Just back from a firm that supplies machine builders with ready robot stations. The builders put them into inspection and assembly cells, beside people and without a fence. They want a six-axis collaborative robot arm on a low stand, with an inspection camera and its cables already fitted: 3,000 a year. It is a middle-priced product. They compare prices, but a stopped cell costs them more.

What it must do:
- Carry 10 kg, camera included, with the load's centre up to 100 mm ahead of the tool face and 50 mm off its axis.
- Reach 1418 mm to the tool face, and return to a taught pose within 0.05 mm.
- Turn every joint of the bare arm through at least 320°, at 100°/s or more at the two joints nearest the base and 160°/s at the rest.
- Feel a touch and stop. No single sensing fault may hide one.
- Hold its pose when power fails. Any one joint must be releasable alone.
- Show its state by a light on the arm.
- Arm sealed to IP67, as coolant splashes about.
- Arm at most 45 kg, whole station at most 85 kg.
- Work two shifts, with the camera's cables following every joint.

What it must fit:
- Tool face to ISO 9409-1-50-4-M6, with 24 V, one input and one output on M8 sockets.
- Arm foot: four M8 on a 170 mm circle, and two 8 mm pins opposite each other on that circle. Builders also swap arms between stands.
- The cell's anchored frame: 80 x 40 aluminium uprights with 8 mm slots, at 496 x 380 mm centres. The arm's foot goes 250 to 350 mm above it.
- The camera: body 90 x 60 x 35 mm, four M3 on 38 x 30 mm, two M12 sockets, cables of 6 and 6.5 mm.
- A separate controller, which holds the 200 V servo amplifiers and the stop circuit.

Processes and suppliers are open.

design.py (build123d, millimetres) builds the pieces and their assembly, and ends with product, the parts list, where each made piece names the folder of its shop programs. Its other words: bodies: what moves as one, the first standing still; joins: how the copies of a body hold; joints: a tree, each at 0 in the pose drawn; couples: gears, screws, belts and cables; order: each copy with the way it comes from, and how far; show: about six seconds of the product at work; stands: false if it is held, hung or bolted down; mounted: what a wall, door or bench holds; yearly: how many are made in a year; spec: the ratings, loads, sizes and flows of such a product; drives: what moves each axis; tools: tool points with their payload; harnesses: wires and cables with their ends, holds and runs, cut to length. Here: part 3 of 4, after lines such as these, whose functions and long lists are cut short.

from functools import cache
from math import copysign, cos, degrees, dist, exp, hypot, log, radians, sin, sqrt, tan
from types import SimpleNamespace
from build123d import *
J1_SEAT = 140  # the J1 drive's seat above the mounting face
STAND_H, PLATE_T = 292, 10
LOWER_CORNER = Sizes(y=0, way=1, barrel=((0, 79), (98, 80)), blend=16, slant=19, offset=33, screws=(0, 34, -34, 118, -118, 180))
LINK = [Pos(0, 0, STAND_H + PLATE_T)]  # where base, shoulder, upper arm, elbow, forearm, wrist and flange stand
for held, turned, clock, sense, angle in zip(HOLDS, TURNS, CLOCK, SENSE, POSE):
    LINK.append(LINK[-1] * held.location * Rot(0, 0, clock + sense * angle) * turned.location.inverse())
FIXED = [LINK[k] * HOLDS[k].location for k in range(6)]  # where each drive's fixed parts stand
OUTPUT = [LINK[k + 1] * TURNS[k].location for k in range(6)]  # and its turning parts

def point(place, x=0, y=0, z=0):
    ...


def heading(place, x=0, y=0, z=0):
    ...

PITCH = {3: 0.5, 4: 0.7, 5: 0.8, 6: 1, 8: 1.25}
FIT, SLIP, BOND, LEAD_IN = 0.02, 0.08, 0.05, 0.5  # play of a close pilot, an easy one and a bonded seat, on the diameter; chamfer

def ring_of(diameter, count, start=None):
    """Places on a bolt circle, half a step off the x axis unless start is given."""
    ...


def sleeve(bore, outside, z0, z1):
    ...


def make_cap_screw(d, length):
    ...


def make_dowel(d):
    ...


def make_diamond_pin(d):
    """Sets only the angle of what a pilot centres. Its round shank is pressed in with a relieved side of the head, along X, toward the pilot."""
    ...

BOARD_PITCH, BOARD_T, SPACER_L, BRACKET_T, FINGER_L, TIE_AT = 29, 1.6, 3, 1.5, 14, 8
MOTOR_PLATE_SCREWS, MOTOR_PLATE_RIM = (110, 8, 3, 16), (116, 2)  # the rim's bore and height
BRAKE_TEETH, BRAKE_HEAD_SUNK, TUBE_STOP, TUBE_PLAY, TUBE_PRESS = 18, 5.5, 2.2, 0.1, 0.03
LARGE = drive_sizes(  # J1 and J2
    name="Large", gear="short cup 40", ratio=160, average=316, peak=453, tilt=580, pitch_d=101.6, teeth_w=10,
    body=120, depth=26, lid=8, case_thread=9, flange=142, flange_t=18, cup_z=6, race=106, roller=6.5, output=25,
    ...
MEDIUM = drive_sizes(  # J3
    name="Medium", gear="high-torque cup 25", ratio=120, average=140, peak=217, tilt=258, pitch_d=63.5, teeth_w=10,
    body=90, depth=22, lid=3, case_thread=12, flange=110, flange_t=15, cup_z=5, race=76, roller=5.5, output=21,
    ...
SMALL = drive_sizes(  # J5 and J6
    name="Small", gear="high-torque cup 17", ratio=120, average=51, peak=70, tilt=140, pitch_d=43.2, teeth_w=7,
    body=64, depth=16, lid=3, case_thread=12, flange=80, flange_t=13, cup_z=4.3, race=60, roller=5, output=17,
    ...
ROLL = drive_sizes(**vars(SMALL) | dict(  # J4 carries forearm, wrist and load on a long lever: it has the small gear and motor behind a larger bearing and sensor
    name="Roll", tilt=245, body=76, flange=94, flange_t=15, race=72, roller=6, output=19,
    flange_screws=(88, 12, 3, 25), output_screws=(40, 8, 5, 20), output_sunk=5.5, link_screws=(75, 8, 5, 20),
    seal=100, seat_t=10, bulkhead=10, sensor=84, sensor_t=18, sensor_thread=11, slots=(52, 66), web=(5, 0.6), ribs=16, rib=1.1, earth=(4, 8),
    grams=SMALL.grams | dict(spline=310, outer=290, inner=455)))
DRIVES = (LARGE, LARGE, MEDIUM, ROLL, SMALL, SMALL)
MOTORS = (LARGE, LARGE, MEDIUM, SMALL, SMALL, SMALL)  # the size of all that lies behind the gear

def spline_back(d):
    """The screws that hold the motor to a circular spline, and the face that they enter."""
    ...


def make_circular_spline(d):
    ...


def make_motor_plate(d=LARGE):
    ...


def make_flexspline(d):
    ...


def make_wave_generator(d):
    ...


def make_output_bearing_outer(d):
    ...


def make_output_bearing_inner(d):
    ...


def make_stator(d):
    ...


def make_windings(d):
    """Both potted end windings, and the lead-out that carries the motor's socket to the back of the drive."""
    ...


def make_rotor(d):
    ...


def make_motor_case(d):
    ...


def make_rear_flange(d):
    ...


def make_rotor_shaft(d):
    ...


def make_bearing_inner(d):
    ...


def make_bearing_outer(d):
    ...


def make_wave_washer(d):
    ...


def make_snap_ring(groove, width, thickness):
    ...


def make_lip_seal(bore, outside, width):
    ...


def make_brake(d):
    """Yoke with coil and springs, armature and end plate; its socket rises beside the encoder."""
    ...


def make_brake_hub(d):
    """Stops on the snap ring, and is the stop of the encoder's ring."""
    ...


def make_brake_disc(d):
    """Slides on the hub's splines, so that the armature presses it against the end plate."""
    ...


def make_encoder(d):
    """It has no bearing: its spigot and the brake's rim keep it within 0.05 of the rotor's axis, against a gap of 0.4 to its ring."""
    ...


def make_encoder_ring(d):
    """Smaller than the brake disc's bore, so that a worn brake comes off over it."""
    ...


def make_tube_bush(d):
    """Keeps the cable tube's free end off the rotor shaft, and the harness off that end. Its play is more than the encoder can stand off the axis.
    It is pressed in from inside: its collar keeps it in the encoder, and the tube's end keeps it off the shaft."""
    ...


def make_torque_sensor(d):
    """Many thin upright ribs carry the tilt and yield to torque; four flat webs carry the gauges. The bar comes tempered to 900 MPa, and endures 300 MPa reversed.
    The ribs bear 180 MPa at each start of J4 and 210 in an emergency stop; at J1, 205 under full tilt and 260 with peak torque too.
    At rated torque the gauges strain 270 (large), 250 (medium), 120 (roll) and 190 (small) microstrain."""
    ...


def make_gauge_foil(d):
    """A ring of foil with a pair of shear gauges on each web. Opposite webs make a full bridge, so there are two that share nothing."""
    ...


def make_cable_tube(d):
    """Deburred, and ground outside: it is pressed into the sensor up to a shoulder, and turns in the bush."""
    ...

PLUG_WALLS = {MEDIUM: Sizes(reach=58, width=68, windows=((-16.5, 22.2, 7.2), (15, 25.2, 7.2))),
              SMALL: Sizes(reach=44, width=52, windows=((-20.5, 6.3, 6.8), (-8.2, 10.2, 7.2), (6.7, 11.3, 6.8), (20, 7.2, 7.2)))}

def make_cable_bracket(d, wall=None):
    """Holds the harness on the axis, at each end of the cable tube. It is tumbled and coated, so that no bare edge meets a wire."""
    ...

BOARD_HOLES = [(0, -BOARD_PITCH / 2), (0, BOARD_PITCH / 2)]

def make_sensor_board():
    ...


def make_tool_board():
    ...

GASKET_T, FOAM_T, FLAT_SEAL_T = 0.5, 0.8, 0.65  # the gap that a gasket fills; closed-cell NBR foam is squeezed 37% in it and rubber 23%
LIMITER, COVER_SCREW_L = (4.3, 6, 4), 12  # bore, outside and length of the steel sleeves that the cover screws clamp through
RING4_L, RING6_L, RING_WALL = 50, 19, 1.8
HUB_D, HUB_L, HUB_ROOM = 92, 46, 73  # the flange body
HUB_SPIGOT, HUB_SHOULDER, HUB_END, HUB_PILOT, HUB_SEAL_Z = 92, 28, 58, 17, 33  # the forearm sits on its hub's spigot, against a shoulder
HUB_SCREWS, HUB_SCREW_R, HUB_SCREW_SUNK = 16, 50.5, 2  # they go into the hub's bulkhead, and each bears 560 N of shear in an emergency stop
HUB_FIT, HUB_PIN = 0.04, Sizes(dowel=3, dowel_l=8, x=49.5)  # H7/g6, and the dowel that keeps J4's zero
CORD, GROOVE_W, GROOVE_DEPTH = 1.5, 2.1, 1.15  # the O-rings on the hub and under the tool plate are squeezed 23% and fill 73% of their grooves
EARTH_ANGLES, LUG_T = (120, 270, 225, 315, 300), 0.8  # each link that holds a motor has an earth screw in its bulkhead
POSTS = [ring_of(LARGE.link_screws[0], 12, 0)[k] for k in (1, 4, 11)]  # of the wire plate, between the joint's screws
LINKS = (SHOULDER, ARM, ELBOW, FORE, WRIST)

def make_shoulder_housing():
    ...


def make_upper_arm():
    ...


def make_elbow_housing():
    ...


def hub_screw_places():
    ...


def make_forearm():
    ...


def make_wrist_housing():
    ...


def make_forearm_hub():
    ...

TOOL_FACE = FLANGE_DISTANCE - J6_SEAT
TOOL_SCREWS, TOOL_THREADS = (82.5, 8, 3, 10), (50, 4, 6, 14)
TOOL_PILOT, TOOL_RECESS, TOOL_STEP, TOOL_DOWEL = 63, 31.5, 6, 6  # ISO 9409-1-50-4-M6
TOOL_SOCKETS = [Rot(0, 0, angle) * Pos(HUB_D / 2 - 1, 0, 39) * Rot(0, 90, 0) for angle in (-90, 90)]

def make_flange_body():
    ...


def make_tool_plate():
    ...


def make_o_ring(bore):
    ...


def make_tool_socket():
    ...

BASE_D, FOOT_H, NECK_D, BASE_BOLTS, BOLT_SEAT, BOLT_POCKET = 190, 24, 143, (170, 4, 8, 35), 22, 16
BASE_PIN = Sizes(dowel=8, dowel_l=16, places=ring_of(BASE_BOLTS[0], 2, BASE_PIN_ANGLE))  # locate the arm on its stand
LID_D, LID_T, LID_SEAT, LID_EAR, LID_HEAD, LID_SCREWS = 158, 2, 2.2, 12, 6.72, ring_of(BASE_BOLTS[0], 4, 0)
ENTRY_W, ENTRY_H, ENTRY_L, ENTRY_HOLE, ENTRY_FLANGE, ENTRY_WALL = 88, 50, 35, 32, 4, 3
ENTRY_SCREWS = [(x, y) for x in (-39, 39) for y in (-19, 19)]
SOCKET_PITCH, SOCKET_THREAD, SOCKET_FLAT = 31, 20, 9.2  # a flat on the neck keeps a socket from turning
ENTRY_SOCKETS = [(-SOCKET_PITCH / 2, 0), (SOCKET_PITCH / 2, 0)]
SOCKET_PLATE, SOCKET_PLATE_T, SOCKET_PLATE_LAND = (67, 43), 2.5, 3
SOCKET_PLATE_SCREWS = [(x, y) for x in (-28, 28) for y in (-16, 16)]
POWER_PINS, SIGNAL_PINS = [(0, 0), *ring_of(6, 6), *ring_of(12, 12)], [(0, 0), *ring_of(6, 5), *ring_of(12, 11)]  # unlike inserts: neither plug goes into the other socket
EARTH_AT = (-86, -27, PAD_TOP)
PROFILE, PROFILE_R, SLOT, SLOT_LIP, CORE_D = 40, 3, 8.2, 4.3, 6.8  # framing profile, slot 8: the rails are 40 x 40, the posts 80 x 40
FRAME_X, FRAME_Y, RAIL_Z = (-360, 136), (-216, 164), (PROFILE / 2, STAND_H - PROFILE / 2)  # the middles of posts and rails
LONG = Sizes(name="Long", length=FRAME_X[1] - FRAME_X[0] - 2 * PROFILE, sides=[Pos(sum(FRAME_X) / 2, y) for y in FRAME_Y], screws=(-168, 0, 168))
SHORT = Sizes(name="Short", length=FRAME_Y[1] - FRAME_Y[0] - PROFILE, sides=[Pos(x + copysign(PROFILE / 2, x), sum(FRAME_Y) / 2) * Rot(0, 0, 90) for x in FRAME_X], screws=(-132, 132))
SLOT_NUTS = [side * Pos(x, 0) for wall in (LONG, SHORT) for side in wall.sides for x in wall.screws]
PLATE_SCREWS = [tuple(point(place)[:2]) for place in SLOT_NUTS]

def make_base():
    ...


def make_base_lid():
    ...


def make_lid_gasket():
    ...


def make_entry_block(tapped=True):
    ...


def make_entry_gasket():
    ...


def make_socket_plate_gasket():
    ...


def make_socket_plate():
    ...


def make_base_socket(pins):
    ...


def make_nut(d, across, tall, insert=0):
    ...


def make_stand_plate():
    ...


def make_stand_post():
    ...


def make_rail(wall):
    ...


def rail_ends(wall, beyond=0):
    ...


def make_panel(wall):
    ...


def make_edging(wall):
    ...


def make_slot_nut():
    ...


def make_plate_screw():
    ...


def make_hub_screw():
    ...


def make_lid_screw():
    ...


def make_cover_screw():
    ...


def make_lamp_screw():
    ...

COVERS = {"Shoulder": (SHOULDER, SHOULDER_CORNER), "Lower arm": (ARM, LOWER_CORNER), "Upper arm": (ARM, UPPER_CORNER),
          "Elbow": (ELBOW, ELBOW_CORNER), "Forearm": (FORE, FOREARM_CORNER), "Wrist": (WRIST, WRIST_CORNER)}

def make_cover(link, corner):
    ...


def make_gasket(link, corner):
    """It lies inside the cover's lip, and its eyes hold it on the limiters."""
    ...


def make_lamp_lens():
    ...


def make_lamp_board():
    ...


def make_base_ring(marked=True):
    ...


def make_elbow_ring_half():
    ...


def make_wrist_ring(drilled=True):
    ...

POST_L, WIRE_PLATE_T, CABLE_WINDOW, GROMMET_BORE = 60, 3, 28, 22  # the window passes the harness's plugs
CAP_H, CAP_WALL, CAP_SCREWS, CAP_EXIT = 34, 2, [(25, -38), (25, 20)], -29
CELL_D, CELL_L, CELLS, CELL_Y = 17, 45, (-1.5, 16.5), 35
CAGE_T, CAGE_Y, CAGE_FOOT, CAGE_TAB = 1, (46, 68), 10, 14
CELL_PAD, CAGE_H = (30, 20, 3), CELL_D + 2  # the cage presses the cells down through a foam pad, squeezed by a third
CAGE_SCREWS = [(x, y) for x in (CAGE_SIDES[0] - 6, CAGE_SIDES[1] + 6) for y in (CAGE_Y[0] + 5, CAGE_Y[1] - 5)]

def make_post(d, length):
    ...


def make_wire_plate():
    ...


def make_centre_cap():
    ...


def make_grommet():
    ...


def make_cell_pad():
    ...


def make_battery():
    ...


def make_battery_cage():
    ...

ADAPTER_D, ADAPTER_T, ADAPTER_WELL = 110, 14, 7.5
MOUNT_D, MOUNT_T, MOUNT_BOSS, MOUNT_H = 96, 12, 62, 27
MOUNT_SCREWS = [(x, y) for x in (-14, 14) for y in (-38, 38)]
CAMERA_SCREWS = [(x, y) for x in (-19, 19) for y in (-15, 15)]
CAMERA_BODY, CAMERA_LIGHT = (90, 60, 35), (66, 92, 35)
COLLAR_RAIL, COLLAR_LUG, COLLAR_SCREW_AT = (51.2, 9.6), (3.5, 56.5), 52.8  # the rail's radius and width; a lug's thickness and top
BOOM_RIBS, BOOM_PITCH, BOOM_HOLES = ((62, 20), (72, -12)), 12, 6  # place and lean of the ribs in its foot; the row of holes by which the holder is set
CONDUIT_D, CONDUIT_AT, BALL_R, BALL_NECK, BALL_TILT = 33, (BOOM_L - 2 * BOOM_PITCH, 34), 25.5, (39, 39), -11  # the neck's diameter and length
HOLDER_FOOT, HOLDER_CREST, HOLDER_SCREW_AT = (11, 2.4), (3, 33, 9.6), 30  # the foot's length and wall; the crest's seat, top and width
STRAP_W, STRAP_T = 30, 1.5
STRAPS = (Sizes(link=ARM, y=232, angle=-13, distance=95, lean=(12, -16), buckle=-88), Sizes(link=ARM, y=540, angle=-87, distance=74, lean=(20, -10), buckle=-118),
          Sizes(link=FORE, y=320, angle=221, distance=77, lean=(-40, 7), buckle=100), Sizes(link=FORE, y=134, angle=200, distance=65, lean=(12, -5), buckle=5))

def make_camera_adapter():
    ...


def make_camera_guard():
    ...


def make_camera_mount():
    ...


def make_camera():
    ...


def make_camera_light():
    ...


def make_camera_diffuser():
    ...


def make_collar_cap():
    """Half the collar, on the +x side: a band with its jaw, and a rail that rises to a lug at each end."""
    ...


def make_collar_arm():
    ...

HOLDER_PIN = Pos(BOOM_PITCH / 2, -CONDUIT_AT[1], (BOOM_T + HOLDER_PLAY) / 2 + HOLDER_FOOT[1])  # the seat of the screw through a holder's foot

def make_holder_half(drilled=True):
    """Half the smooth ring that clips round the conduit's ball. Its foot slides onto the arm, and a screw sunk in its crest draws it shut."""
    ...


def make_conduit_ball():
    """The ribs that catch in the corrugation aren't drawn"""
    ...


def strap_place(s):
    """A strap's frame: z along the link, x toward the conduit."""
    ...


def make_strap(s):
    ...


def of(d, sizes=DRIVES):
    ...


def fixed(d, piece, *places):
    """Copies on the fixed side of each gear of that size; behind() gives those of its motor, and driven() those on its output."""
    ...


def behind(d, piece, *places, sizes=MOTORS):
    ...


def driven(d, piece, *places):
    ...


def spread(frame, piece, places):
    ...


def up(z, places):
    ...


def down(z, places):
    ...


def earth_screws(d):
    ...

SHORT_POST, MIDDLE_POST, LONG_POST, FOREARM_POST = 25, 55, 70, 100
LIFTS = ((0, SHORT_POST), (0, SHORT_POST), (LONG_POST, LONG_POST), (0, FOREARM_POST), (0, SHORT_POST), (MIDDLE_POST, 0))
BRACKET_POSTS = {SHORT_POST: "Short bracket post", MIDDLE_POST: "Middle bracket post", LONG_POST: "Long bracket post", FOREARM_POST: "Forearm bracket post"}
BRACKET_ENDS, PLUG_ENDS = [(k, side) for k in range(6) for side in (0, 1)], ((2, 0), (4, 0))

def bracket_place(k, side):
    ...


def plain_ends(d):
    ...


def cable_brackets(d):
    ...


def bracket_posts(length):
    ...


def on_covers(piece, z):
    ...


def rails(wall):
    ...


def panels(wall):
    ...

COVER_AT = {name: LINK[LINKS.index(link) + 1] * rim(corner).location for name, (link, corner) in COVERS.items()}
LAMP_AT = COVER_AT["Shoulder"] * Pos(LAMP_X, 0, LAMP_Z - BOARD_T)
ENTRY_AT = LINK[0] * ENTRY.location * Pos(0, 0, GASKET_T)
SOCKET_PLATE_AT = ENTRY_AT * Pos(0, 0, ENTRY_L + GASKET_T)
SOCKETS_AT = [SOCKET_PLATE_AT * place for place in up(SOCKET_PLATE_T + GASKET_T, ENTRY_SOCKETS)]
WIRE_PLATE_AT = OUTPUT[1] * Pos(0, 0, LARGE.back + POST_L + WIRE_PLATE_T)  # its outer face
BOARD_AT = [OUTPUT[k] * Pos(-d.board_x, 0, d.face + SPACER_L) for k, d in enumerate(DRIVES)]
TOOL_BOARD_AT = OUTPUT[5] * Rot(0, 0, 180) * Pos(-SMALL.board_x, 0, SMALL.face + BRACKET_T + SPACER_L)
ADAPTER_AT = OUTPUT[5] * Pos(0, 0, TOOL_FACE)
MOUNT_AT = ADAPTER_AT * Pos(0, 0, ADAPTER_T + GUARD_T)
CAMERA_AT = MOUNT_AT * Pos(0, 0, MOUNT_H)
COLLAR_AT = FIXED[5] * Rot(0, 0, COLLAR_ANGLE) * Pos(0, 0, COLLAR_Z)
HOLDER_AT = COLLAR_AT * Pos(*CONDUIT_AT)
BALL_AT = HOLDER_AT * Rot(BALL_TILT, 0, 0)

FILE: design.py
CLAMP_SCREWS = [(COLLAR_AT * Pos(0, side * COLLAR_SCREW_AT) * Rot(0, 90, 0), COLLAR_LUG[0]) for side in (-1, 1)]  # the middle of each, and half its grip
CLAMP_SCREWS.append((HOLDER_AT * Pos(0, HOLDER_SCREW_AT) * Rot(0, 90, 0), HOLDER_CREST[0]))
FOOT_SCREWS = [(COLLAR_AT * Pos(CONDUIT_AT[0] + side * BOOM_PITCH / 2, 0), HOLDER_PIN.position.Z) for side in (-1, 1)]

if __name__ == "__main__":
    spacer, sensor_board, ring_half = sleeve(3.2, 5, -SPACER_L, 0), make_sensor_board(), make_elbow_ring_half()
    assembly = Compound(children=[
        *spread(Pos(), make_stand_post(), [Pos(x, y) * Rot(0, 0, 180 * (x < 0)) for x in FRAME_X for y in FRAME_Y]),  # Stand post
        *spread(Pos(), make_rail(LONG), rails(LONG)),  # Long rail
        *spread(Pos(), make_rail(SHORT), rails(SHORT)),  # Short rail
        *spread(Pos(), make_plate_screw(), [rail * end for wall in (LONG, SHORT) for rail in rails(wall) for end in rail_ends(wall, SLOT_LIP)]),  # Frame screw
        *spread(Pos(), make_panel(LONG), panels(LONG)),  # Long panel
        *spread(Pos(), make_panel(SHORT), panels(SHORT)),  # Short panel
        *spread(Pos(), make_edging(LONG), panels(LONG)),  # Long edging
        *spread(Pos(), make_edging(SHORT), panels(SHORT)),  # Short edging
        *spread(Pos(0, 0, STAND_H - SLOT_LIP), make_slot_nut(), SLOT_NUTS),  # Slot nut
        Pos(0, 0, STAND_H) * make_stand_plate(),  # Stand plate-1
        LINK[0] * make_base(),  # Base-1
        LINK[1] * make_shoulder_housing(),  # Shoulder housing-1
        LINK[2] * make_upper_arm(),  # Upper arm-1
        LINK[3] * make_elbow_housing(),  # Elbow housing-1
        LINK[4] * make_forearm(),  # Forearm-1
        LINK[5] * make_wrist_housing(),  # Wrist housing-1
        LINK[6] * make_flange_body(),  # Flange body-1
        LINK[6] * make_tool_plate(),  # Tool plate-1
        LINK[6] * Pos(0, 0, HUB_L - GROOVE_DEPTH / 2) * make_o_ring(HUB_ROOM),  # Flange O-ring-1
        OUTPUT[3] * make_forearm_hub(),  # Forearm hub-1
        OUTPUT[3] * Pos(0, 0, HUB_SEAL_Z) * make_o_ring(HUB_SPIGOT - 2 * CORD),  # Hub O-ring-1
        OUTPUT[3] * Pos(HUB_PIN.x, 0, HUB_SHOULDER - HUB_PIN.dowel_l / 2) * make_diamond_pin(HUB_PIN),  # Hub dowel-1
        *spread(OUTPUT[3], make_hub_screw(), hub_screw_places()),  # Hub screw
        *spread(LINK[0], make_plate_screw(), up(0, PLATE_SCREWS)),  # Plate screw
        *spread(LINK[0], make_cap_screw(*BASE_BOLTS[2:]), up(BOLT_SEAT, ring_of(*BASE_BOLTS[:2]))),  # Base bolt
        *spread(LINK[0], make_dowel(BASE_PIN), up(-BASE_PIN.dowel_l / 2, BASE_PIN.places)),  # Base dowel
        LINK[0] * Pos(0, 0, LID_SEAT - LID_T) * make_base_lid(),  # Base lid-1
        LINK[0] * Pos(0, 0, LID_SEAT) * make_lid_gasket(),  # Lid gasket-1
        *spread(LINK[0], make_lid_screw(), down(LID_SEAT - LID_T, LID_SCREWS)),  # Lid screw
        LINK[0] * Pos(EARTH_AT) * Pos(0, 0, LUG_T) * make_cap_screw(4, 8),  # Earth screw-1
        *earth_screws(LARGE),  # Large earth screw
        *earth_screws(MEDIUM),  # Medium earth screw
        *earth_screws(SMALL),  # Small earth screw
        *earth_screws(ROLL),  # Roll earth screw
        ENTRY_AT * Pos(0, 0, -GASKET_T) * make_entry_gasket(),  # Entry gasket-1
        ENTRY_AT * make_entry_block(),  # Entry block-1
        *spread(ENTRY_AT, make_cap_screw(4, 12), up(ENTRY_FLANGE, ENTRY_SCREWS)),  # Entry screw
        SOCKET_PLATE_AT * Pos(0, 0, -(GASKET_T + FOAM_T) / 2) * make_socket_plate_gasket(),  # Socket plate gasket-1
        SOCKET_PLATE_AT * make_socket_plate(),  # Socket plate-1
        *spread(SOCKET_PLATE_AT, make_cap_screw(3, 8), up(SOCKET_PLATE_T, SOCKET_PLATE_SCREWS)),  # Socket plate screw
        SOCKETS_AT[0] * make_base_socket(POWER_PINS),  # Power socket-1
        SOCKETS_AT[1] * make_base_socket(SIGNAL_PINS),  # Signal socket-1
        *spread(SOCKET_PLATE_AT, sleeve(SOCKET_THREAD + 0.1, 25, 0, FLAT_SEAL_T), up(SOCKET_PLATE_T, ENTRY_SOCKETS)),  # Base socket seal
        *spread(SOCKET_PLATE_AT, make_nut(SOCKET_THREAD, 24, 4), down(0, ENTRY_SOCKETS)),  # Socket nut
        OUTPUT[0] * Pos(0, 0, -J1_SEAT) * make_base_ring(),  # Base ring-1
        *spread(OUTPUT[3], ring_half, [Rot(0, 0, 0), Rot(0, 0, 180)]),  # Elbow ring half
        FIXED[5] * Pos(0, 0, -RING6_L) * make_wrist_ring(),  # Wrist ring-1
        COVER_AT["Shoulder"] * make_cover(*COVERS["Shoulder"]),  # Shoulder cover-1
        COVER_AT["Shoulder"] * make_gasket(*COVERS["Shoulder"]),  # Shoulder gasket-1
        COVER_AT["Lower arm"] * make_cover(*COVERS["Lower arm"]),  # Lower arm cover-1
        COVER_AT["Lower arm"] * make_gasket(*COVERS["Lower arm"]),  # Lower arm gasket-1
        COVER_AT["Upper arm"] * make_cover(*COVERS["Upper arm"]),  # Upper arm cover-1
        COVER_AT["Upper arm"] * make_gasket(*COVERS["Upper arm"]),  # Upper arm gasket-1
        COVER_AT["Elbow"] * make_cover(*COVERS["Elbow"]),  # Elbow cover-1
        COVER_AT["Elbow"] * make_gasket(*COVERS["Elbow"]),  # Elbow gasket-1
        COVER_AT["Forearm"] * make_cover(*COVERS["Forearm"]),  # Forearm cover-1
        COVER_AT["Forearm"] * make_gasket(*COVERS["Forearm"]),  # Forearm gasket-1
        COVER_AT["Wrist"] * make_cover(*COVERS["Wrist"]),  # Wrist cover-1
        COVER_AT["Wrist"] * make_gasket(*COVERS["Wrist"]),  # Wrist gasket-1
        *on_covers(sleeve(*LIMITER[:2], 0, LIMITER[2]), 0),  # Limiter
        *on_covers(make_cover_screw(), LIMITER[2]),  # Cover screw
        COVER_AT["Shoulder"] * make_lamp_lens(),  # Lamp lens-1
        LAMP_AT * make_lamp_board(),  # Lamp board-1
        *spread(LAMP_AT, make_lamp_screw(), down(0, BOARD_HOLES)),  # Lamp screw
        *fixed(LARGE, make_circular_spline(LARGE)),  # Large circular spline
        *driven(LARGE, make_flexspline(LARGE)),  # Large flexspline
        *driven(LARGE, make_lip_seal(LARGE.nose, LARGE.nose_lip, LARGE.lip_w), Pos(0, 0, LARGE.cup_z - LARGE.lip_w)),  # Large inner seal
        *behind(LARGE, make_wave_generator(LARGE), sizes=DRIVES),  # Large wave generator
        *fixed(LARGE, make_output_bearing_outer(LARGE)),  # Large output bearing outer ring
        *driven(LARGE, make_output_bearing_inner(LARGE)),  # Large output bearing inner ring
        *behind(LARGE, make_motor_plate()),  # Large motor plate
        *behind(LARGE, make_cap_screw(*MOTOR_PLATE_SCREWS[2:]), *down(LARGE.case_z, ring_of(*MOTOR_PLATE_SCREWS[:2]))),  # Large motor plate screw
        *behind(LARGE, make_motor_case(LARGE)),  # Large motor case
        *behind(LARGE, make_stator(LARGE)),  # Large stator
        *behind(LARGE, make_windings(LARGE)),  # Large windings
        *behind(LARGE, make_rotor(LARGE)),  # Large rotor
        *behind(LARGE, make_rotor_shaft(LARGE)),  # Large rotor shaft
        *behind(LARGE, make_bearing_inner(LARGE), Pos(0, 0, LARGE.wall_z), Pos(0, 0, LARGE.brake_z)),  # Large rotor bearing inner ring
        *behind(LARGE, make_bearing_outer(LARGE), Pos(0, 0, LARGE.wall_z), Pos(0, 0, LARGE.brake_z)),  # Large rotor bearing outer ring
        *behind(LARGE, make_wave_washer(LARGE)),  # Large wave washer
        *behind(LARGE, make_snap_ring(*LARGE.clip), Pos(0, 0, LARGE.clip_z)),  # Large snap ring
        *behind(LARGE, make_snap_ring(LARGE.end_groove, *LARGE.clip[1:]), *[Pos(0, 0, z) for z in LARGE.end_rings]),  # Large end ring
        *behind(LARGE, make_lip_seal(LARGE.shaft, LARGE.lip, LARGE.lip_w), *down(2 - LARGE.depth, [(0, 0)])),  # Large shaft seal
        *behind(LARGE, make_rear_flange(LARGE)),  # Large rear flange
        *behind(LARGE, make_brake(LARGE)),  # Large brake
        *behind(LARGE, make_brake_disc(LARGE)),  # Large brake disc
        *behind(LARGE, make_brake_hub(LARGE)),  # Large brake hub
        *behind(LARGE, make_encoder(LARGE)),  # Large encoder
        *behind(LARGE, make_encoder_ring(LARGE)),  # Large encoder ring
        *driven(LARGE, make_torque_sensor(LARGE)),  # Large torque sensor
        *driven(LARGE, make_gauge_foil(LARGE)),  # Large gauge foil
        *driven(LARGE, make_cable_tube(LARGE)),  # Large cable tube
        *behind(LARGE, make_tube_bush(LARGE)),  # Large tube bush
        *driven(LARGE, make_lip_seal(LARGE.flange, LARGE.seal, LARGE.seal_w), Pos(0, 0, 2)),  # Large joint seal
        *cable_brackets(LARGE),  # Large cable bracket
        *fixed(LARGE, make_dowel(LARGE), Pos(LARGE.flange_screws[0] / 2, 0, -LARGE.dowel_l / 2)),  # Large dowel
        *driven(LARGE, make_diamond_pin(LARGE), Pos(LARGE.link_screws[0] / 2, 0, LARGE.face - LARGE.dowel_l / 2)),  # Large link dowel
        *fixed(LARGE, make_cap_screw(*LARGE.flange_screws[2:]), *up(LARGE.flange_t, ring_of(*LARGE.flange_screws[:2]))),  # Large flange screw
        *behind(LARGE, make_cap_screw(*LARGE.case_screws[2:]), *down(LARGE.brake_z, ring_of(*LARGE.case_screws[:2]))),  # Large case screw
        *behind(LARGE, make_cap_screw(*LARGE.brake_screws[2:]), *down(LARGE.end + BRAKE_HEAD_SUNK, LARGE.brake_holes)),  # Large brake screw
        *driven(LARGE, make_cap_screw(*LARGE.output_screws[2:]), *up(LARGE.face - LARGE.output_sunk, ring_of(*LARGE.output_screws[:2]))),  # Large output screw
        *driven(LARGE, make_cap_screw(*LARGE.link_screws[2:]), *up(LARGE.back, ring_of(*LARGE.link_screws[:2]))),  # Large link screw
        *fixed(MEDIUM, make_circular_spline(MEDIUM)),  # Medium circular spline
        *driven(MEDIUM, make_flexspline(MEDIUM)),  # Medium flexspline
        *driven(MEDIUM, make_lip_seal(MEDIUM.nose, MEDIUM.nose_lip, MEDIUM.lip_w), Pos(0, 0, MEDIUM.cup_z - MEDIUM.lip_w)),  # Medium inner seal
        *behind(MEDIUM, make_wave_generator(MEDIUM), sizes=DRIVES),  # Medium wave generator
        *fixed(MEDIUM, make_output_bearing_outer(MEDIUM)),  # Medium output bearing outer ring
        *driven(MEDIUM, make_output_bearing_inner(MEDIUM)),  # Medium output bearing inner ring
        *behind(MEDIUM, make_motor_case(MEDIUM)),  # Medium motor case
        *behind(MEDIUM, make_stator(MEDIUM)),  # Medium stator
        *behind(MEDIUM, make_windings(MEDIUM)),  # Medium windings
        *behind(MEDIUM, make_rotor(MEDIUM)),  # Medium rotor
        *behind(MEDIUM, make_rotor_shaft(MEDIUM)),  # Medium rotor shaft
        *behind(MEDIUM, make_bearing_inner(MEDIUM), Pos(0, 0, MEDIUM.wall_z), Pos(0, 0, MEDIUM.brake_z)),  # Medium rotor bearing inner ring
        *behind(MEDIUM, make_bearing_outer(MEDIUM), Pos(0, 0, MEDIUM.wall_z), Pos(0, 0, MEDIUM.brake_z)),  # Medium rotor bearing outer ring
        *behind(MEDIUM, make_wave_washer(MEDIUM)),  # Medium wave washer
        *behind(MEDIUM, make_snap_ring(*MEDIUM.clip), Pos(0, 0, MEDIUM.clip_z)),  # Medium snap ring
        *behind(MEDIUM, make_snap_ring(MEDIUM.end_groove, *MEDIUM.clip[1:]), *[Pos(0, 0, z) for z in MEDIUM.end_rings]),  # Medium end ring
        *behind(MEDIUM, make_lip_seal(MEDIUM.shaft, MEDIUM.lip, MEDIUM.lip_w), *down(2 - MEDIUM.depth, [(0, 0)])),  # Medium shaft seal
        *behind(MEDIUM, make_rear_flange(MEDIUM)),  # Medium rear flange
        *behind(MEDIUM, make_brake(MEDIUM)),  # Medium brake
        *behind(MEDIUM, make_brake_disc(MEDIUM)),  # Medium brake disc
        *behind(MEDIUM, make_brake_hub(MEDIUM)),  # Medium brake hub
        *behind(MEDIUM, make_encoder(MEDIUM)),  # Medium encoder
        *behind(MEDIUM, make_encoder_ring(MEDIUM)),  # Medium encoder ring
        *driven(MEDIUM, make_torque_sensor(MEDIUM)),  # Medium torque sensor
        *driven(MEDIUM, make_gauge_foil(MEDIUM)),  # Medium gauge foil
        *driven(MEDIUM, make_cable_tube(MEDIUM)),  # Medium cable tube
        *behind(MEDIUM, make_tube_bush(MEDIUM)),  # Medium tube bush

        *driven(MEDIUM, make_lip_seal(MEDIUM.flange, MEDIUM.seal, MEDIUM.seal_w), Pos(0, 0, 2)),  # Medium joint seal
        *cable_brackets(MEDIUM),  # Medium cable bracket
        *fixed(MEDIUM, make_dowel(MEDIUM), Pos(MEDIUM.flange_screws[0] / 2, 0, -MEDIUM.dowel_l / 2)),  # Medium dowel
        *driven(MEDIUM, make_dowel(MEDIUM), Pos(MEDIUM.link_screws[0] / 2, 0, MEDIUM.face - MEDIUM.dowel_l / 2)),  # Medium dowel
        *fixed(MEDIUM, make_cap_screw(*MEDIUM.flange_screws[2:]), *up(MEDIUM.flange_t, ring_of(*MEDIUM.flange_screws[:2]))),  # Medium flange screw
        *behind(MEDIUM, make_cap_screw(*MEDIUM.case_screws[2:]), *down(MEDIUM.brake_z, ring_of(*MEDIUM.case_screws[:2]))),  # Medium case screw
        *behind(MEDIUM, make_cap_screw(*MEDIUM.brake_screws[2:]), *down(MEDIUM.end + BRAKE_HEAD_SUNK, MEDIUM.brake_holes)),  # Medium brake screw
        *driven(MEDIUM, make_cap_screw(*MEDIUM.output_screws[2:]), *up(MEDIUM.face - MEDIUM.output_sunk, ring_of(*MEDIUM.output_screws[:2]))),  # Medium output screw
        *driven(MEDIUM, make_cap_screw(*MEDIUM.link_screws[2:]), *up(MEDIUM.back, ring_of(*MEDIUM.link_screws[:2]))),  # Medium link screw
        *fixed(SMALL, make_circular_spline(SMALL)),  # Small circular spline
        *driven(SMALL, make_flexspline(SMALL)),  # Small flexspline
        *driven(SMALL, make_lip_seal(SMALL.nose, SMALL.nose_lip, SMALL.lip_w), Pos(0, 0, SMALL.cup_z - SMALL.lip_w)),  # Small inner seal
        *behind(SMALL, make_wave_generator(SMALL), sizes=DRIVES),  # Small wave generator
        *fixed(SMALL, make_output_bearing_outer(SMALL)),  # Small output bearing outer ring
        *driven(SMALL, make_output_bearing_inner(SMALL)),  # Small output bearing inner ring
        *behind(SMALL, make_motor_case(SMALL)),  # Small motor case
        *behind(SMALL, make_stator(SMALL)),  # Small stator
        *behind(SMALL, make_windings(SMALL)),  # Small windings
        *behind(SMALL, make_rotor(SMALL)),  # Small rotor
        *behind(SMALL, make_rotor_shaft(SMALL)),  # Small rotor shaft
        *behind(SMALL, make_bearing_inner(SMALL), Pos(0, 0, SMALL.wall_z), Pos(0, 0, SMALL.brake_z)),  # Small rotor bearing inner ring
        *behind(SMALL, make_bearing_outer(SMALL), Pos(0, 0, SMALL.wall_z), Pos(0, 0, SMALL.brake_z)),  # Small rotor bearing outer ring
        *behind(SMALL, make_wave_washer(SMALL)),  # Small wave washer
        *behind(SMALL, make_snap_ring(*SMALL.clip), Pos(0, 0, SMALL.clip_z)),  # Small snap ring
        *behind(SMALL, make_snap_ring(SMALL.end_groove, *SMALL.clip[1:]), *[Pos(0, 0, z) for z in SMALL.end_rings]),  # Small end ring
        *behind(SMALL, make_lip_seal(SMALL.shaft, SMALL.lip, SMALL.lip_w), *down(2 - SMALL.depth, [(0, 0)])),  # Small shaft seal
        *behind(SMALL, make_rear_flange(SMALL)),  # Small rear flange
        *behind(SMALL, make_brake(SMALL)),  # Small brake
        *behind(SMALL, make_brake_disc(SMALL)),  # Small brake disc
        *behind(SMALL, make_brake_hub(SMALL)),  # Small brake hub
        *behind(SMALL, make_encoder(SMALL)),  # Small encoder
        *behind(SMALL, make_encoder_ring(SMALL)),  # Small encoder ring
        *driven(SMALL, make_torque_sensor(SMALL)),  # Small torque sensor
        *driven(SMALL, make_gauge_foil(SMALL)),  # Small gauge foil
        *driven(SMALL, make_cable_tube(SMALL)),  # Small cable tube
        *behind(SMALL, make_tube_bush(SMALL)),  # Small tube bush
        *driven(SMALL, make_lip_seal(SMALL.flange, SMALL.seal, SMALL.seal_w), Pos(0, 0, 2)),  # Small joint seal
        *cable_brackets(SMALL),  # Small cable bracket
        *fixed(SMALL, make_dowel(SMALL), Pos(SMALL.flange_screws[0] / 2, 0, -SMALL.dowel_l / 2)),  # Small dowel
        *driven(SMALL, make_dowel(SMALL), Pos(SMALL.link_screws[0] / 2, 0, SMALL.face - SMALL.dowel_l / 2)),  # Small dowel
        *fixed(SMALL, make_cap_screw(*SMALL.flange_screws[2:]), *up(SMALL.flange_t, ring_of(*SMALL.flange_screws[:2]))),  # Small flange screw
        *behind(SMALL, make_cap_screw(*SMALL.case_screws[2:]), *down(SMALL.brake_z, ring_of(*SMALL.case_screws[:2]))),  # Small case screw
        *behind(SMALL, make_cap_screw(*SMALL.brake_screws[2:]), *down(SMALL.end + BRAKE_HEAD_SUNK, SMALL.brake_holes)),  # Small brake screw
        *driven(SMALL, make_cap_screw(*SMALL.output_screws[2:]), *up(SMALL.face - SMALL.output_sunk, ring_of(*SMALL.output_screws[:2]))),  # Small output screw
        *driven(SMALL, make_cap_screw(*SMALL.link_screws[2:]), *up(SMALL.back, ring_of(*SMALL.link_screws[:2]))),  # Small link screw
        *fixed(ROLL, make_circular_spline(ROLL)),  # Roll circular spline
        *driven(ROLL, make_flexspline(ROLL)),  # Roll flexspline
        *driven(ROLL, make_lip_seal(ROLL.nose, ROLL.nose_lip, ROLL.lip_w), Pos(0, 0, ROLL.cup_z - ROLL.lip_w)),  # Roll inner seal
        *behind(ROLL, make_wave_generator(ROLL), sizes=DRIVES),  # Roll wave generator
        *fixed(ROLL, make_output_bearing_outer(ROLL)),  # Roll output bearing outer ring
        *driven(ROLL, make_output_bearing_inner(ROLL)),  # Roll output bearing inner ring
        *driven(ROLL, make_torque_sensor(ROLL)),  # Roll torque sensor
        *driven(ROLL, make_gauge_foil(ROLL)),  # Roll gauge foil
        *driven(ROLL, make_cable_tube(ROLL)),  # Roll cable tube
        *driven(ROLL, make_lip_seal(ROLL.flange, ROLL.seal, ROLL.seal_w), Pos(0, 0, 2)),  # Roll joint seal
        *fixed(ROLL, make_dowel(ROLL), Pos(ROLL.flange_screws[0] / 2, 0, -ROLL.dowel_l / 2)),  # Roll dowel
        *driven(ROLL, make_dowel(ROLL), Pos(ROLL.link_screws[0] / 2, 0, ROLL.face - ROLL.dowel_l / 2)),  # Roll dowel
        *fixed(ROLL, make_cap_screw(*ROLL.flange_screws[2:]), *up(ROLL.flange_t, ring_of(*ROLL.flange_screws[:2]))),  # Roll flange screw
        *driven(ROLL, make_cap_screw(*ROLL.output_screws[2:]), *up(ROLL.face - ROLL.output_sunk, ring_of(*ROLL.output_screws[:2]))),  # Roll output screw
        *driven(ROLL, make_cap_screw(*ROLL.link_screws[2:]), *up(ROLL.back, ring_of(*ROLL.link_screws[:2]))),  # Roll link screw
        LINK[6] * Pos(TOOL_SCREWS[0] / 2, 0, HUB_L - SMALL.dowel_l / 2) * make_dowel(SMALL),  # Tool plate dowel-1
        *[place * sensor_board for place in BOARD_AT],  # Sensor board
        TOOL_BOARD_AT * make_tool_board(),  # Tool board-1
        *[board * place * spacer for board in (*BOARD_AT, TOOL_BOARD_AT) for place in up(0, BOARD_HOLES)],  # Board spacer
        *[board * place * make_cap_screw(3, 10) for board in (*BOARD_AT, TOOL_BOARD_AT) for place in up(BOARD_T, BOARD_HOLES)],  # Board screw
        *[bracket_place(k, side) * place * make_cap_screw(3, 6) for k, side in BRACKET_ENDS[:-1] for place in up(BRACKET_T, DRIVES[k].bracket_holes)],  # Bracket screw
        *bracket_posts(SHORT_POST),  # Short bracket post
        *bracket_posts(MIDDLE_POST),  # Middle bracket post
        *bracket_posts(LONG_POST),  # Long bracket post
        *bracket_posts(FOREARM_POST),  # Forearm bracket post
        bracket_place(*PLUG_ENDS[0]) * make_cable_bracket(MEDIUM, PLUG_WALLS[MEDIUM]),  # Medium plug bracket-1
        bracket_place(*PLUG_ENDS[1]) * make_cable_bracket(SMALL, PLUG_WALLS[SMALL]),  # Small plug bracket-1
        *spread(LINK[6], make_cap_screw(*TOOL_SCREWS[2:]), up(TOOL_FACE - TOOL_STEP - 3.2, ring_of(*TOOL_SCREWS[:2]))),  # Tool plate screw
        *spread(LINK[6], make_tool_socket(), [place * Pos(0, 0, GASKET_T) for place in TOOL_SOCKETS]),  # Tool socket
        *spread(LINK[6], sleeve(8.1, 10.5, 0, FLAT_SEAL_T), TOOL_SOCKETS),  # Tool socket seal
        *spread(OUTPUT[1], make_post(4, POST_L), up(LARGE.back, POSTS)),  # Standoff
        WIRE_PLATE_AT * Pos(0, 0, -WIRE_PLATE_T) * make_wire_plate(),  # Wire plate-1
        *spread(WIRE_PLATE_AT, make_cap_screw(4, 8), up(0, POSTS)),  # Wire plate screw
        WIRE_PLATE_AT * make_grommet(),  # Grommet-1
        WIRE_PLATE_AT * Pos(sum(CELLS) / 2, sum(CAGE_Y) / 2, CAGE_H) * make_cell_pad(),  # Cell pad-1
        WIRE_PLATE_AT * make_centre_cap(),  # Centre cap-1
        *spread(WIRE_PLATE_AT, make_battery(), [Pos(x, CELL_Y, CELL_D / 2) * Rot(-90, 0, 0) for x in CELLS]),  # Battery
        WIRE_PLATE_AT * make_battery_cage(),  # Battery cage-1
        *spread(WIRE_PLATE_AT, make_cap_screw(3, 5), up(CAGE_T, CAGE_SCREWS) + up(CAP_WALL, CAP_SCREWS)),  # Cage screw
        ADAPTER_AT * make_camera_adapter(),  # Camera adapter-1
        ADAPTER_AT * Pos(TOOL_THREADS[0] / 2, 0, LARGE.dowel_l / 2) * Rot(180, 0, 0) * make_diamond_pin(LARGE),  # Adapter dowel-1
        *spread(ADAPTER_AT, make_cap_screw(*TOOL_THREADS[2:]), up(ADAPTER_T - ADAPTER_WELL, ring_of(*TOOL_THREADS[:2]))),  # Adapter screw
        ADAPTER_AT * Pos(0, 0, ADAPTER_T) * make_camera_guard(),  # Camera guard-1
        MOUNT_AT * make_camera_mount(),  # Camera mount-1
        *spread(MOUNT_AT, make_cap_screw(5, 20), up(MOUNT_T - 5.5, MOUNT_SCREWS)),  # Mount screw
        CAMERA_AT * make_camera(),  # Camera-1
        CAMERA_AT * Pos(0, 0, CAMERA_BODY[2]) * make_camera_light(),  # Camera light-1
        CAMERA_AT * Pos(0, 0, CAMERA_BODY[2]) * make_camera_diffuser(),  # Camera diffuser-1
        *spread(MOUNT_AT, make_cap_screw(3, 25), down(6, CAMERA_SCREWS)),  # Camera screw
        COLLAR_AT * make_collar_arm(),  # Collar arm-1
        COLLAR_AT * Rot(0, 0, 180) * make_collar_cap(),  # Collar cap-1
        BALL_AT * make_conduit_ball(),  # Conduit ball-1
        *spread(HOLDER_AT, make_holder_half(), [Rot(0, 180, 0), Pos()]),  # Holder half
        *[middle * Pos(0, 0, grip) * make_cap_screw(3, 12) for middle, grip in CLAMP_SCREWS],  # Clamp screw
        *[middle * Pos(0, 0, grip) * make_cap_screw(3, 25) for middle, grip in FOOT_SCREWS],  # Holder screw
        *spread(Pos(), make_nut(3, 5.5, 2.4, 1.6), [middle * Rot(180, 0, 0) * Pos(0, 0, grip) for middle, grip in CLAMP_SCREWS + FOOT_SCREWS]),  # Collar nut
        strap_place(STRAPS[0]) * make_strap(STRAPS[0]),  # Lower arm strap-1
        strap_place(STRAPS[1]) * make_strap(STRAPS[1]),  # Upper arm strap-1
        strap_place(STRAPS[2]) * make_strap(STRAPS[2]),  # Upper forearm strap-1
        strap_place(STRAPS[3]) * make_strap(STRAPS[3]),  # Lower forearm strap-1
    ])

# ---------------------------------------------------------------- product
WHITE, GREEN, BLACK = "#f1f0ee", "#74b82e", "#1b1b1d"
BODY = ("base", "shoulder", "upper arm", "elbow", "forearm", "wrist", "flange")
HOUSING = ("Base-1", "Shoulder housing-1", "Upper arm-1", "Elbow housing-1", "Forearm-1", "Wrist housing-1", "Flange body-1")
STRAP_NAMES = ("Lower arm strap", "Upper arm strap", "Upper forearm strap", "Lower forearm strap")
CAMERA = "smart camera with ring light, 24 V 15 W, two M12 sockets"


def made(name, material, finish):
    return {name: {"folder": name.lower().replace(" ", "_"), "material": material, "finish": finish}}


def bought(name, what, material, finish, grams, threads=None):
    return {name: {"bought": what, "material": material, "finish": finish, "grams": grams, **({"threads": threads} if threads else {})}}


def cap_screw(name, d, length, finish="blackened steel"):
    return {name: {"bought": f"ISO4762 M{d}x{length}", "finish": finish}}


def threads(d, places, z0, z1, male=False, pitch=None):
    return [{"male": male, "d": d, "pitch": pitch or PITCH[d], "from": [x, y, z0], "to": [x, y, z1]} for x, y in places]


def standoff(name, d, length):
    return bought(name, f"hexagon standoff M{d} x {length}, male and female", "steel", "zinc steel", round(d * d * length / 48, 1),
                  threads(d, [(0, 0)], 0, -d - 3, True) + threads(d, [(0, 0)], length, length - 2.5 * d))


def sealing_screw(name, head, d, length, grams, start=0):
    return bought(name, f"sealing {head} screw M{d} x {length} with a captive O-ring under its head", "stainless steel", "stainless steel", grams, threads(d, [(0, 0)], start, -length, True))


def diamond_pin(name, d, grams):
    return bought(name, f"diamond locating pin {d.dowel} m6 x {d.dowel_l}, head {d.dowel - FIT:g} h6, hardened and ground", "steel", "steel", grams)


def copies(name, count, first=0):
    return [f"{name}-{first + n + 1}" for n in range(count)]


def put(names, frame, travel, x=0, y=0, z=0):
    return {"put": [names] if isinstance(names, str) else names, "from": heading(frame, x, y, z), "travel": travel}


def led(names, frame, *moves):
    return {"put": [names] if isinstance(names, str) else names, "path": [point(Rot(*frame.orientation), *move) for move in moves]}


pieces = {
    **made("Stand post", "aluminium 6063-T6", "aluminium"),
    **made("Stand plate", "mild steel S235", f"{BLACK} paint"),
    **made("Base", "aluminium A356", f"{BLACK} paint"),
    **{k: v for name in HOUSING[1:6] for k, v in made(name[:-2], "aluminium A356", f"{WHITE} paint").items()},
    **made("Flange body", "aluminium 6061-T6", f"{BLACK} anodised"),
    **made("Tool plate", "aluminium 7075-T6", f"{BLACK} anodised"),
    **made("Forearm hub", "aluminium 6061-T6", "aluminium"),
    **made("Base lid", "aluminium 5052-H32", "aluminium"),
    **made("Lid gasket", "foam", "black rubber"),
    **made("Entry gasket", "foam", "black rubber"),
    **made("Socket plate gasket", "foam", "black rubber"),
    **made("Socket plate", "aluminium 5052-H32", "aluminium"),
    **made("Entry block", "aluminium A380", f"{BLACK} paint"),
    **made("Base ring", "ABS", f"{GREEN} plastic"),
    **made("Elbow ring half", "ABS", f"{GREEN} plastic"),
    **made("Wrist ring", "ABS", f"{GREEN} plastic"),
    **made("Lamp lens", "PC", "#9fe8cf plastic"),
    **made("Lamp board", "FR4", "green"),
    **made("Sensor board", "FR4", "green"),
    **made("Tool board", "FR4", "green"),
    **made("Wire plate", "steel DC01", "zinc steel"),
    **made("Centre cap", "ABS V0", "black plastic"),
    **made("Battery cage", "steel DC01", "zinc steel"),
    **made("Camera adapter", "aluminium 6061-T6", "aluminium"),
    **made("Camera guard", "aluminium 5052-H32", "aluminium"),
    **made("Camera mount", "aluminium 6061-T6", "aluminium"),
    **made("Collar arm", "PA6-GF30", "#8cc84b plastic"),
    **made("Collar cap", "PA6-GF30", "#8cc84b plastic"),
    **made("Holder half", "PA6-GF30", "#8cc84b plastic"),
    **cap_screw("Base bolt", *BASE_BOLTS[2:]), **cap_screw("Entry screw", 4, 12),
    **sealing_screw("Cover screw", "low head cap", 4, COVER_SCREW_L, 1.8), **cap_screw("Socket plate screw", 3, 8, "stainless steel"), **sealing_screw("Hub screw", "countersunk", 5, 12, 2.4, -3.1),
    **bought("Limiter", "compression limiter {} x {} x {}, seamless".format(*LIMITER), "stainless steel", "stainless steel", 0.4),
    **cap_screw("Board screw", 3, 10), **cap_screw("Bracket screw", 3, 6), **cap_screw("Tool plate screw", *TOOL_SCREWS[2:]),
    **cap_screw("Wire plate screw", 4, 8), **cap_screw("Cage screw", 3, 5), **cap_screw("Adapter screw", *TOOL_THREADS[2:]),
    **cap_screw("Mount screw", 5, 20), **cap_screw("Camera screw", 3, 25), **cap_screw("Clamp screw", 3, 12, "stainless steel"),
    "Hub O-ring": {"bought": f"ORING {HUB_SPIGOT - 2 * CORD:g}x{CORD}"},
    **diamond_pin("Hub dowel", HUB_PIN, 0.4),
    "Base dowel": {"bought": f"ISO2338 {BASE_PIN.dowel}x{BASE_PIN.dowel_l}"},
    "Lid screw": {"bought": "ISO10642 M3x8", "finish": "stainless steel"},
    "Flange O-ring": {"bought": f"ORING {HUB_ROOM}x{CORD}"},
    **diamond_pin("Adapter dowel", LARGE, 2.2), **diamond_pin("Large link dowel", LARGE, 2.2),
    "Plate screw": {"bought": "ISO7380 M8x20", "finish": "stainless steel"},
    "Frame screw": {"bought": "ISO7380 M8x20"},
    **bought("Slot nut", "T-slot nut M8 for slot 8", "steel", "zinc steel", 12, threads(8, [(0, 0)], 3, -6)),
    "Lamp screw": {"bought": "TAPPING 2.9x9.5"},
    **cap_screw("Holder screw", 3, 25, "stainless steel"), **cap_screw("Earth screw", 4, 8, "zinc steel"),
    "Collar nut": {"bought": "ISO10511 M3"},
    **bought("Conduit ball", f"ball sleeve for corrugated conduit of {CONDUIT_D}", "TPU", "#8cc84b plastic", 35),
    "Tool plate dowel": {"bought": f"ISO2338 {SMALL.dowel}x{SMALL.dowel_l}"},
    **bought("Board spacer", "spacer sleeve 3.2 x 5 x 3", "brass", "nickel", 0.3),
    **standoff("Standoff", 4, POST_L), **{k: v for length, name in BRACKET_POSTS.items() for k, v in standoff(name, 3, length).items()},
    **bought("Power socket", "round panel connector, shell 24, 19 pins with leading earth, 400 V 5 A, IP67", "brass", "nickel", 55, threads(20, [(0, 0)], 0, -9, True, 1.5)),
    **bought("Signal socket", "round panel connector, shell 24, 17 pins, 400 V 5 A, IP67", "brass", "nickel", 50, threads(20, [(0, 0)], 0, -9, True, 1.5)),
    **bought("Base socket seal", "flat seal for M20 panel connectors", "rubber NBR", "black rubber", 0.09),
    **bought("Tool socket seal", "flat seal for M8 panel connectors", "rubber NBR", "black rubber", 0.02),
    **bought("Socket nut", "panel nut M20 x 1.5", "brass", "nickel", 6, threads(20, [(0, 0)], 0, 4, False, 1.5)),
    **bought("Tool socket", "M8 panel connector, 4 pins, 30 V 3 A, IP67", "brass", "nickel", 5, threads(8, [(0, 0)], 0, -6, True, 0.5)),
    **bought("Battery", "lithium primary cell CR17450, 3 V 2.6 Ah, with PTC fuse and leads", "steel", "#1d6b4c plastic", 24),
    **bought("Cell pad", "self-adhesive foam pad 30 x 20 x 3", "foam", "black rubber", 0.3),
    **bought("Grommet", f"split rubber grommet for a {CABLE_WINDOW} mm hole, {CABLE_WINDOW} x {GROMMET_BORE}, {WIRE_PLATE_T} mm panel", "rubber", "black rubber", 3),
    **bought("Camera", CAMERA, "aluminium", "#e3c030 paint", 240, threads(3, CAMERA_SCREWS, 0, 6)),
    **bought("Camera light", CAMERA, "aluminium", f"{BLACK} paint", 150),
    **bought("Camera diffuser", CAMERA, "PC", "#c9cbd0 plastic", 20),
    **{k: v for name, length in zip(STRAP_NAMES, (700, 650, 600, 550))
       for k, v in bought(name, f"hook-and-loop webbing strap {STRAP_W} x {length} with buckle", "fabric", "black fabric", 25).items()},
}
bodies = {
    "base": [],
    "shoulder": ["Base ring-1", "Lamp lens-1", "Lamp board-1", *copies("Lamp screw", 2)],
    "upper arm": [*copies("Standoff", 3), "Wire plate-1", *copies("Wire plate screw", 3), "Centre cap-1", *copies("Battery", 2), "Battery cage-1", *copies("Cage screw", 6),
                  "Grommet-1", "Cell pad-1", "Lower arm strap-1", "Upper arm strap-1"],
    "elbow": [],
    "forearm": ["Forearm hub-1", "Hub O-ring-1", "Hub dowel-1", *copies("Hub screw", HUB_SCREWS), *copies("Elbow ring half", 2), "Upper forearm strap-1", "Lower forearm strap-1"],
    "wrist": ["Wrist ring-1", "Collar arm-1", "Collar cap-1", "Conduit ball-1", *copies("Holder half", 2), *copies("Clamp screw", 3), *copies("Holder screw", 2), *copies("Collar nut", 5)],
    "flange": ["Tool plate-1", "Flange O-ring-1", "Adapter dowel-1", *copies("Tool plate screw", 8), *copies("Tool socket", 2), *copies("Tool socket seal", 2),
               "Tool plate dowel-1", "Tool board-1", *copies("Board spacer", 2, 12), *copies("Board screw", 2, 12),
               "Camera adapter-1", *copies("Adapter screw", 4), "Camera guard-1", "Camera mount-1", *copies("Mount screw", 4), "Camera-1", "Camera light-1", "Camera diffuser-1",
               *copies("Camera screw", 4)],
}
joins = [["Base ring-1", "Shoulder housing-1", "glue"], ["Wrist ring-1", "Wrist housing-1", "glue"], ["Lamp lens-1", "Shoulder cover-1", "glue"], ["Cell pad-1", "Battery cage-1", "glue"],
         *[[half, under, "glue"] for half in copies("Elbow ring half", 2) for under in ("Forearm-1", "Forearm hub-1")],  # by adhesive tape, which is peeled off to reach the hub's screws
         ["Hub dowel-1", "Forearm hub-1", "press"], *[[pin, "Stand plate-1", "press"] for pin in copies("Base dowel", 2)],
         ["Tool plate dowel-1", "Flange body-1", "press"], ["Adapter dowel-1", "Camera adapter-1", "press"], ["Grommet-1", "Wire plate-1", "snap"],
         *[[f"{name}-1", HOUSING[LINKS.index(strap.link) + 1], "tie"] for name, strap in zip(STRAP_NAMES, STRAPS)]]  # drawn tight through a buckle and shut by hook and loop
joints, couples, drives = [], [], []
order = [{"put": ["Base-1"]}, *[put(name, ENTRY_AT, 60, z=1) for name in ("Entry gasket-1", "Entry block-1", copies("Entry screw", 4), "Socket plate gasket-1")]]
wrist_unit = [{"put": ["Forearm-1"]}]  # forearm, J5, J6 and flange are built and wired aside, and come off as one
PAST_RIM = (0, 0, 12), (0, -90 * tan(radians(LOWER_CORNER.slant)), 90)
MOTOR_PIECES = ("motor case", "stator", "windings", "rotor", "rotor shaft", "rotor bearing inner ring", "rotor bearing outer ring", "wave washer", "snap ring", "end ring", "shaft seal",
                "rear flange", "case screw", "brake", "brake disc", "brake hub", "brake screw", "encoder", "encoder ring", "tube bush")


def several(k, name, count):
    """The copies of a drive's piece that belong to axis k, counted from 0."""
    sizes = MOTORS if name in MOTOR_PIECES else DRIVES
    return copies(f"{sizes[k].name} {name}", count, count * of(sizes[k], sizes).index(k))


def one(k, name):
    return several(k, name, 1)[0]


def pair(k, name):
    """The copy on a drive's fixed side, and the one on its output."""
    d = DRIVES[k]
    return one(k, name), f"{d.name} {name}-{len(of(d)) + of(d).index(k) + 1}"


def bracket_of(k, side):
    d = MOTORS[k]
    return f"{d.name} plug bracket-1" if (k, side) in PLUG_ENDS else f"{d.name} cable bracket-{plain_ends(d).index((k, side)) + 1}"


def bracket_stack(k, side):
    """Standoffs, bracket and screws at one end of a drive. The last bracket lies under the tool board's screws."""
    lift, n = LIFTS[k][side], BRACKET_ENDS.index((k, side))
    posts = [copies(BRACKET_POSTS[lift], 2, 2 * sum(LIFTS[a][b] == lift for a, b in BRACKET_ENDS[:n]))] if lift else []
    return [*posts, [bracket_of(k, side)], *([] if (k, side) == BRACKET_ENDS[-1] else [copies("Bracket screw", 2, 2 * n)])]


for d in (LARGE, MEDIUM, ROLL, SMALL):
    n, g, (screws, face) = d.name, d.grams, spline_back(d)
    gear = f"strain wave reducer, hollow unit with {d.gear}, inner seal and crossed roller bearing of {d.flange}, {d.ratio} to 1, {d.average} N m average, {d.peak} N m peak, {d.tilt} N m tilting moment"
    pieces |= {
        **made(f"{n} torque sensor", "alloy steel 42CrMo4", "bright steel"),
        **made(f"{n} cable tube", "stainless steel 304", "stainless steel"),
        **bought(f"{n} circular spline", gear, "ductile iron", "grey steel", g["spline"], threads(screws[2], ring_of(*screws[:2]), face, face + d.case_thread)),
        **bought(f"{n} flexspline", gear, "alloy steel", "bright steel", g["cup"]),
        **bought(f"{n} inner seal", gear, "rubber FKM", "black rubber", d.nose // 10),
        **bought(f"{n} wave generator", gear, "bearing steel", "bright steel", g["cam"]),
        **bought(f"{n} output bearing outer ring", gear, "bearing steel", "grey steel", g["outer"]),
        **bought(f"{n} output bearing inner ring", gear, "bearing steel", "bright steel", g["inner"],
                 threads(d.output_screws[2], ring_of(*d.output_screws[:2]), d.output, d.output - 2 * d.output_screws[2] - 1)),
        **bought(f"{n} joint seal", f"shaft seal {d.flange} x {d.seal} x {d.seal_w}", "rubber NBR", "black rubber", 6),
        f"{n} dowel": {"bought": f"ISO2338 {d.dowel}x{d.dowel_l}"},
        **cap_screw(f"{n} flange screw", *d.flange_screws[2:]), **cap_screw(f"{n} output screw", *d.output_screws[2:]), **cap_screw(f"{n} link screw", *d.link_screws[2:]),
        **cap_screw(f"{n} earth screw", *d.earth, "zinc steel"),
    }

for d in (LARGE, MEDIUM, SMALL):
    n, g = d.name, d.grams
    motor = f"frameless servo motor {d.stator} x {d.stack}, {d.torque} N m, 200 V {d.amps} A"
    brake = f"spring-applied hollow shaft brake {d.hold} N m, 24 V 6 W, {d.brake} x {d.brake_l}, with floating disc and splined hub"
    encoder = f"hollow shaft absolute encoder {d.brake}, 20 bit, 12 V, addressed RS-485 at 8 Mbit/s with switched termination, multi-turn with a back-up input, for servo motors to 105 C"
    bearing = f"thin section ball bearing {d.shaft} x {d.bearing} x {d.bearing_w}, sealed, C3 clearance"
    pieces |= {
        **made(f"{n} motor case", "aluminium 6061-T6", "aluminium"),
        **made(f"{n} rear flange", "aluminium 6061-T6", "aluminium"),
        **made(f"{n} rotor shaft", "alloy steel 42CrMo4", "bright steel"),
        **made(f"{n} cable bracket", "steel DC01", "grey paint"),
        **made(f"{n} tube bush", "acetal (POM)", "white plastic"),
        **bought(f"{n} stator", motor, "laminated silicon steel", "steel", g["stack"]),
        **bought(f"{n} windings", motor, "copper, potted", "copper", g["windings"]),
        **bought(f"{n} rotor", motor, "steel ring with neodymium magnets", "nickel", g["rotor"]),
        **bought(f"{n} brake", brake, "steel", "blackened steel", g["brake"]),
        **bought(f"{n} brake disc", brake, "steel", "grey steel", g["disc"]),
        **bought(f"{n} brake hub", brake, "steel", "bright steel", g["hub"]),
        **bought(f"{n} encoder", encoder, "aluminium", f"{BLACK} anodised", g["encoder"], threads(3, d.bracket_holes, d.end, d.encoder_z)),
        **bought(f"{n} encoder ring", f"magnetic code ring for an absolute encoder of {d.brake}", "steel", "grey steel", g["ring"]),
        **bought(f"{n} rotor bearing inner ring", bearing, "bearing steel", "bright steel", g["bearing"]),
        **bought(f"{n} rotor bearing outer ring", bearing, "bearing steel", "bright steel", g["bearing"]),
        **bought(f"{n} wave washer", f"wave washer for a bearing of {d.bearing}, free height 2", "spring steel", "blackened steel", round(d.bearing ** 2 / 3000, 1)),
        **{f"{n} {name}": {"bought": f"snap ring without lugs for a shaft of {size}, {d.clip[2]} thick", "material": "spring steel", "finish": "blackened steel", "grams": g["clip"], "flexible": True}
           for name, size in (("snap ring", d.shaft), ("end ring", d.nose))},
        **bought(f"{n} shaft seal", f"shaft seal {d.shaft} x {d.lip} x {d.lip_w}", "rubber FKM", "black rubber", 3),
        **cap_screw(f"{n} case screw", *d.case_screws[2:]), **cap_screw(f"{n} brake screw", *d.brake_screws[2:]),
    }
pieces |= made("Large motor plate", "aluminium 6061-T6", "aluminium") | cap_screw("Large motor plate screw", *MOTOR_PLATE_SCREWS[2:])
for d in PLUG_WALLS:
    pieces |= made(f"{d.name} plug bracket", "steel DC01", "grey paint")
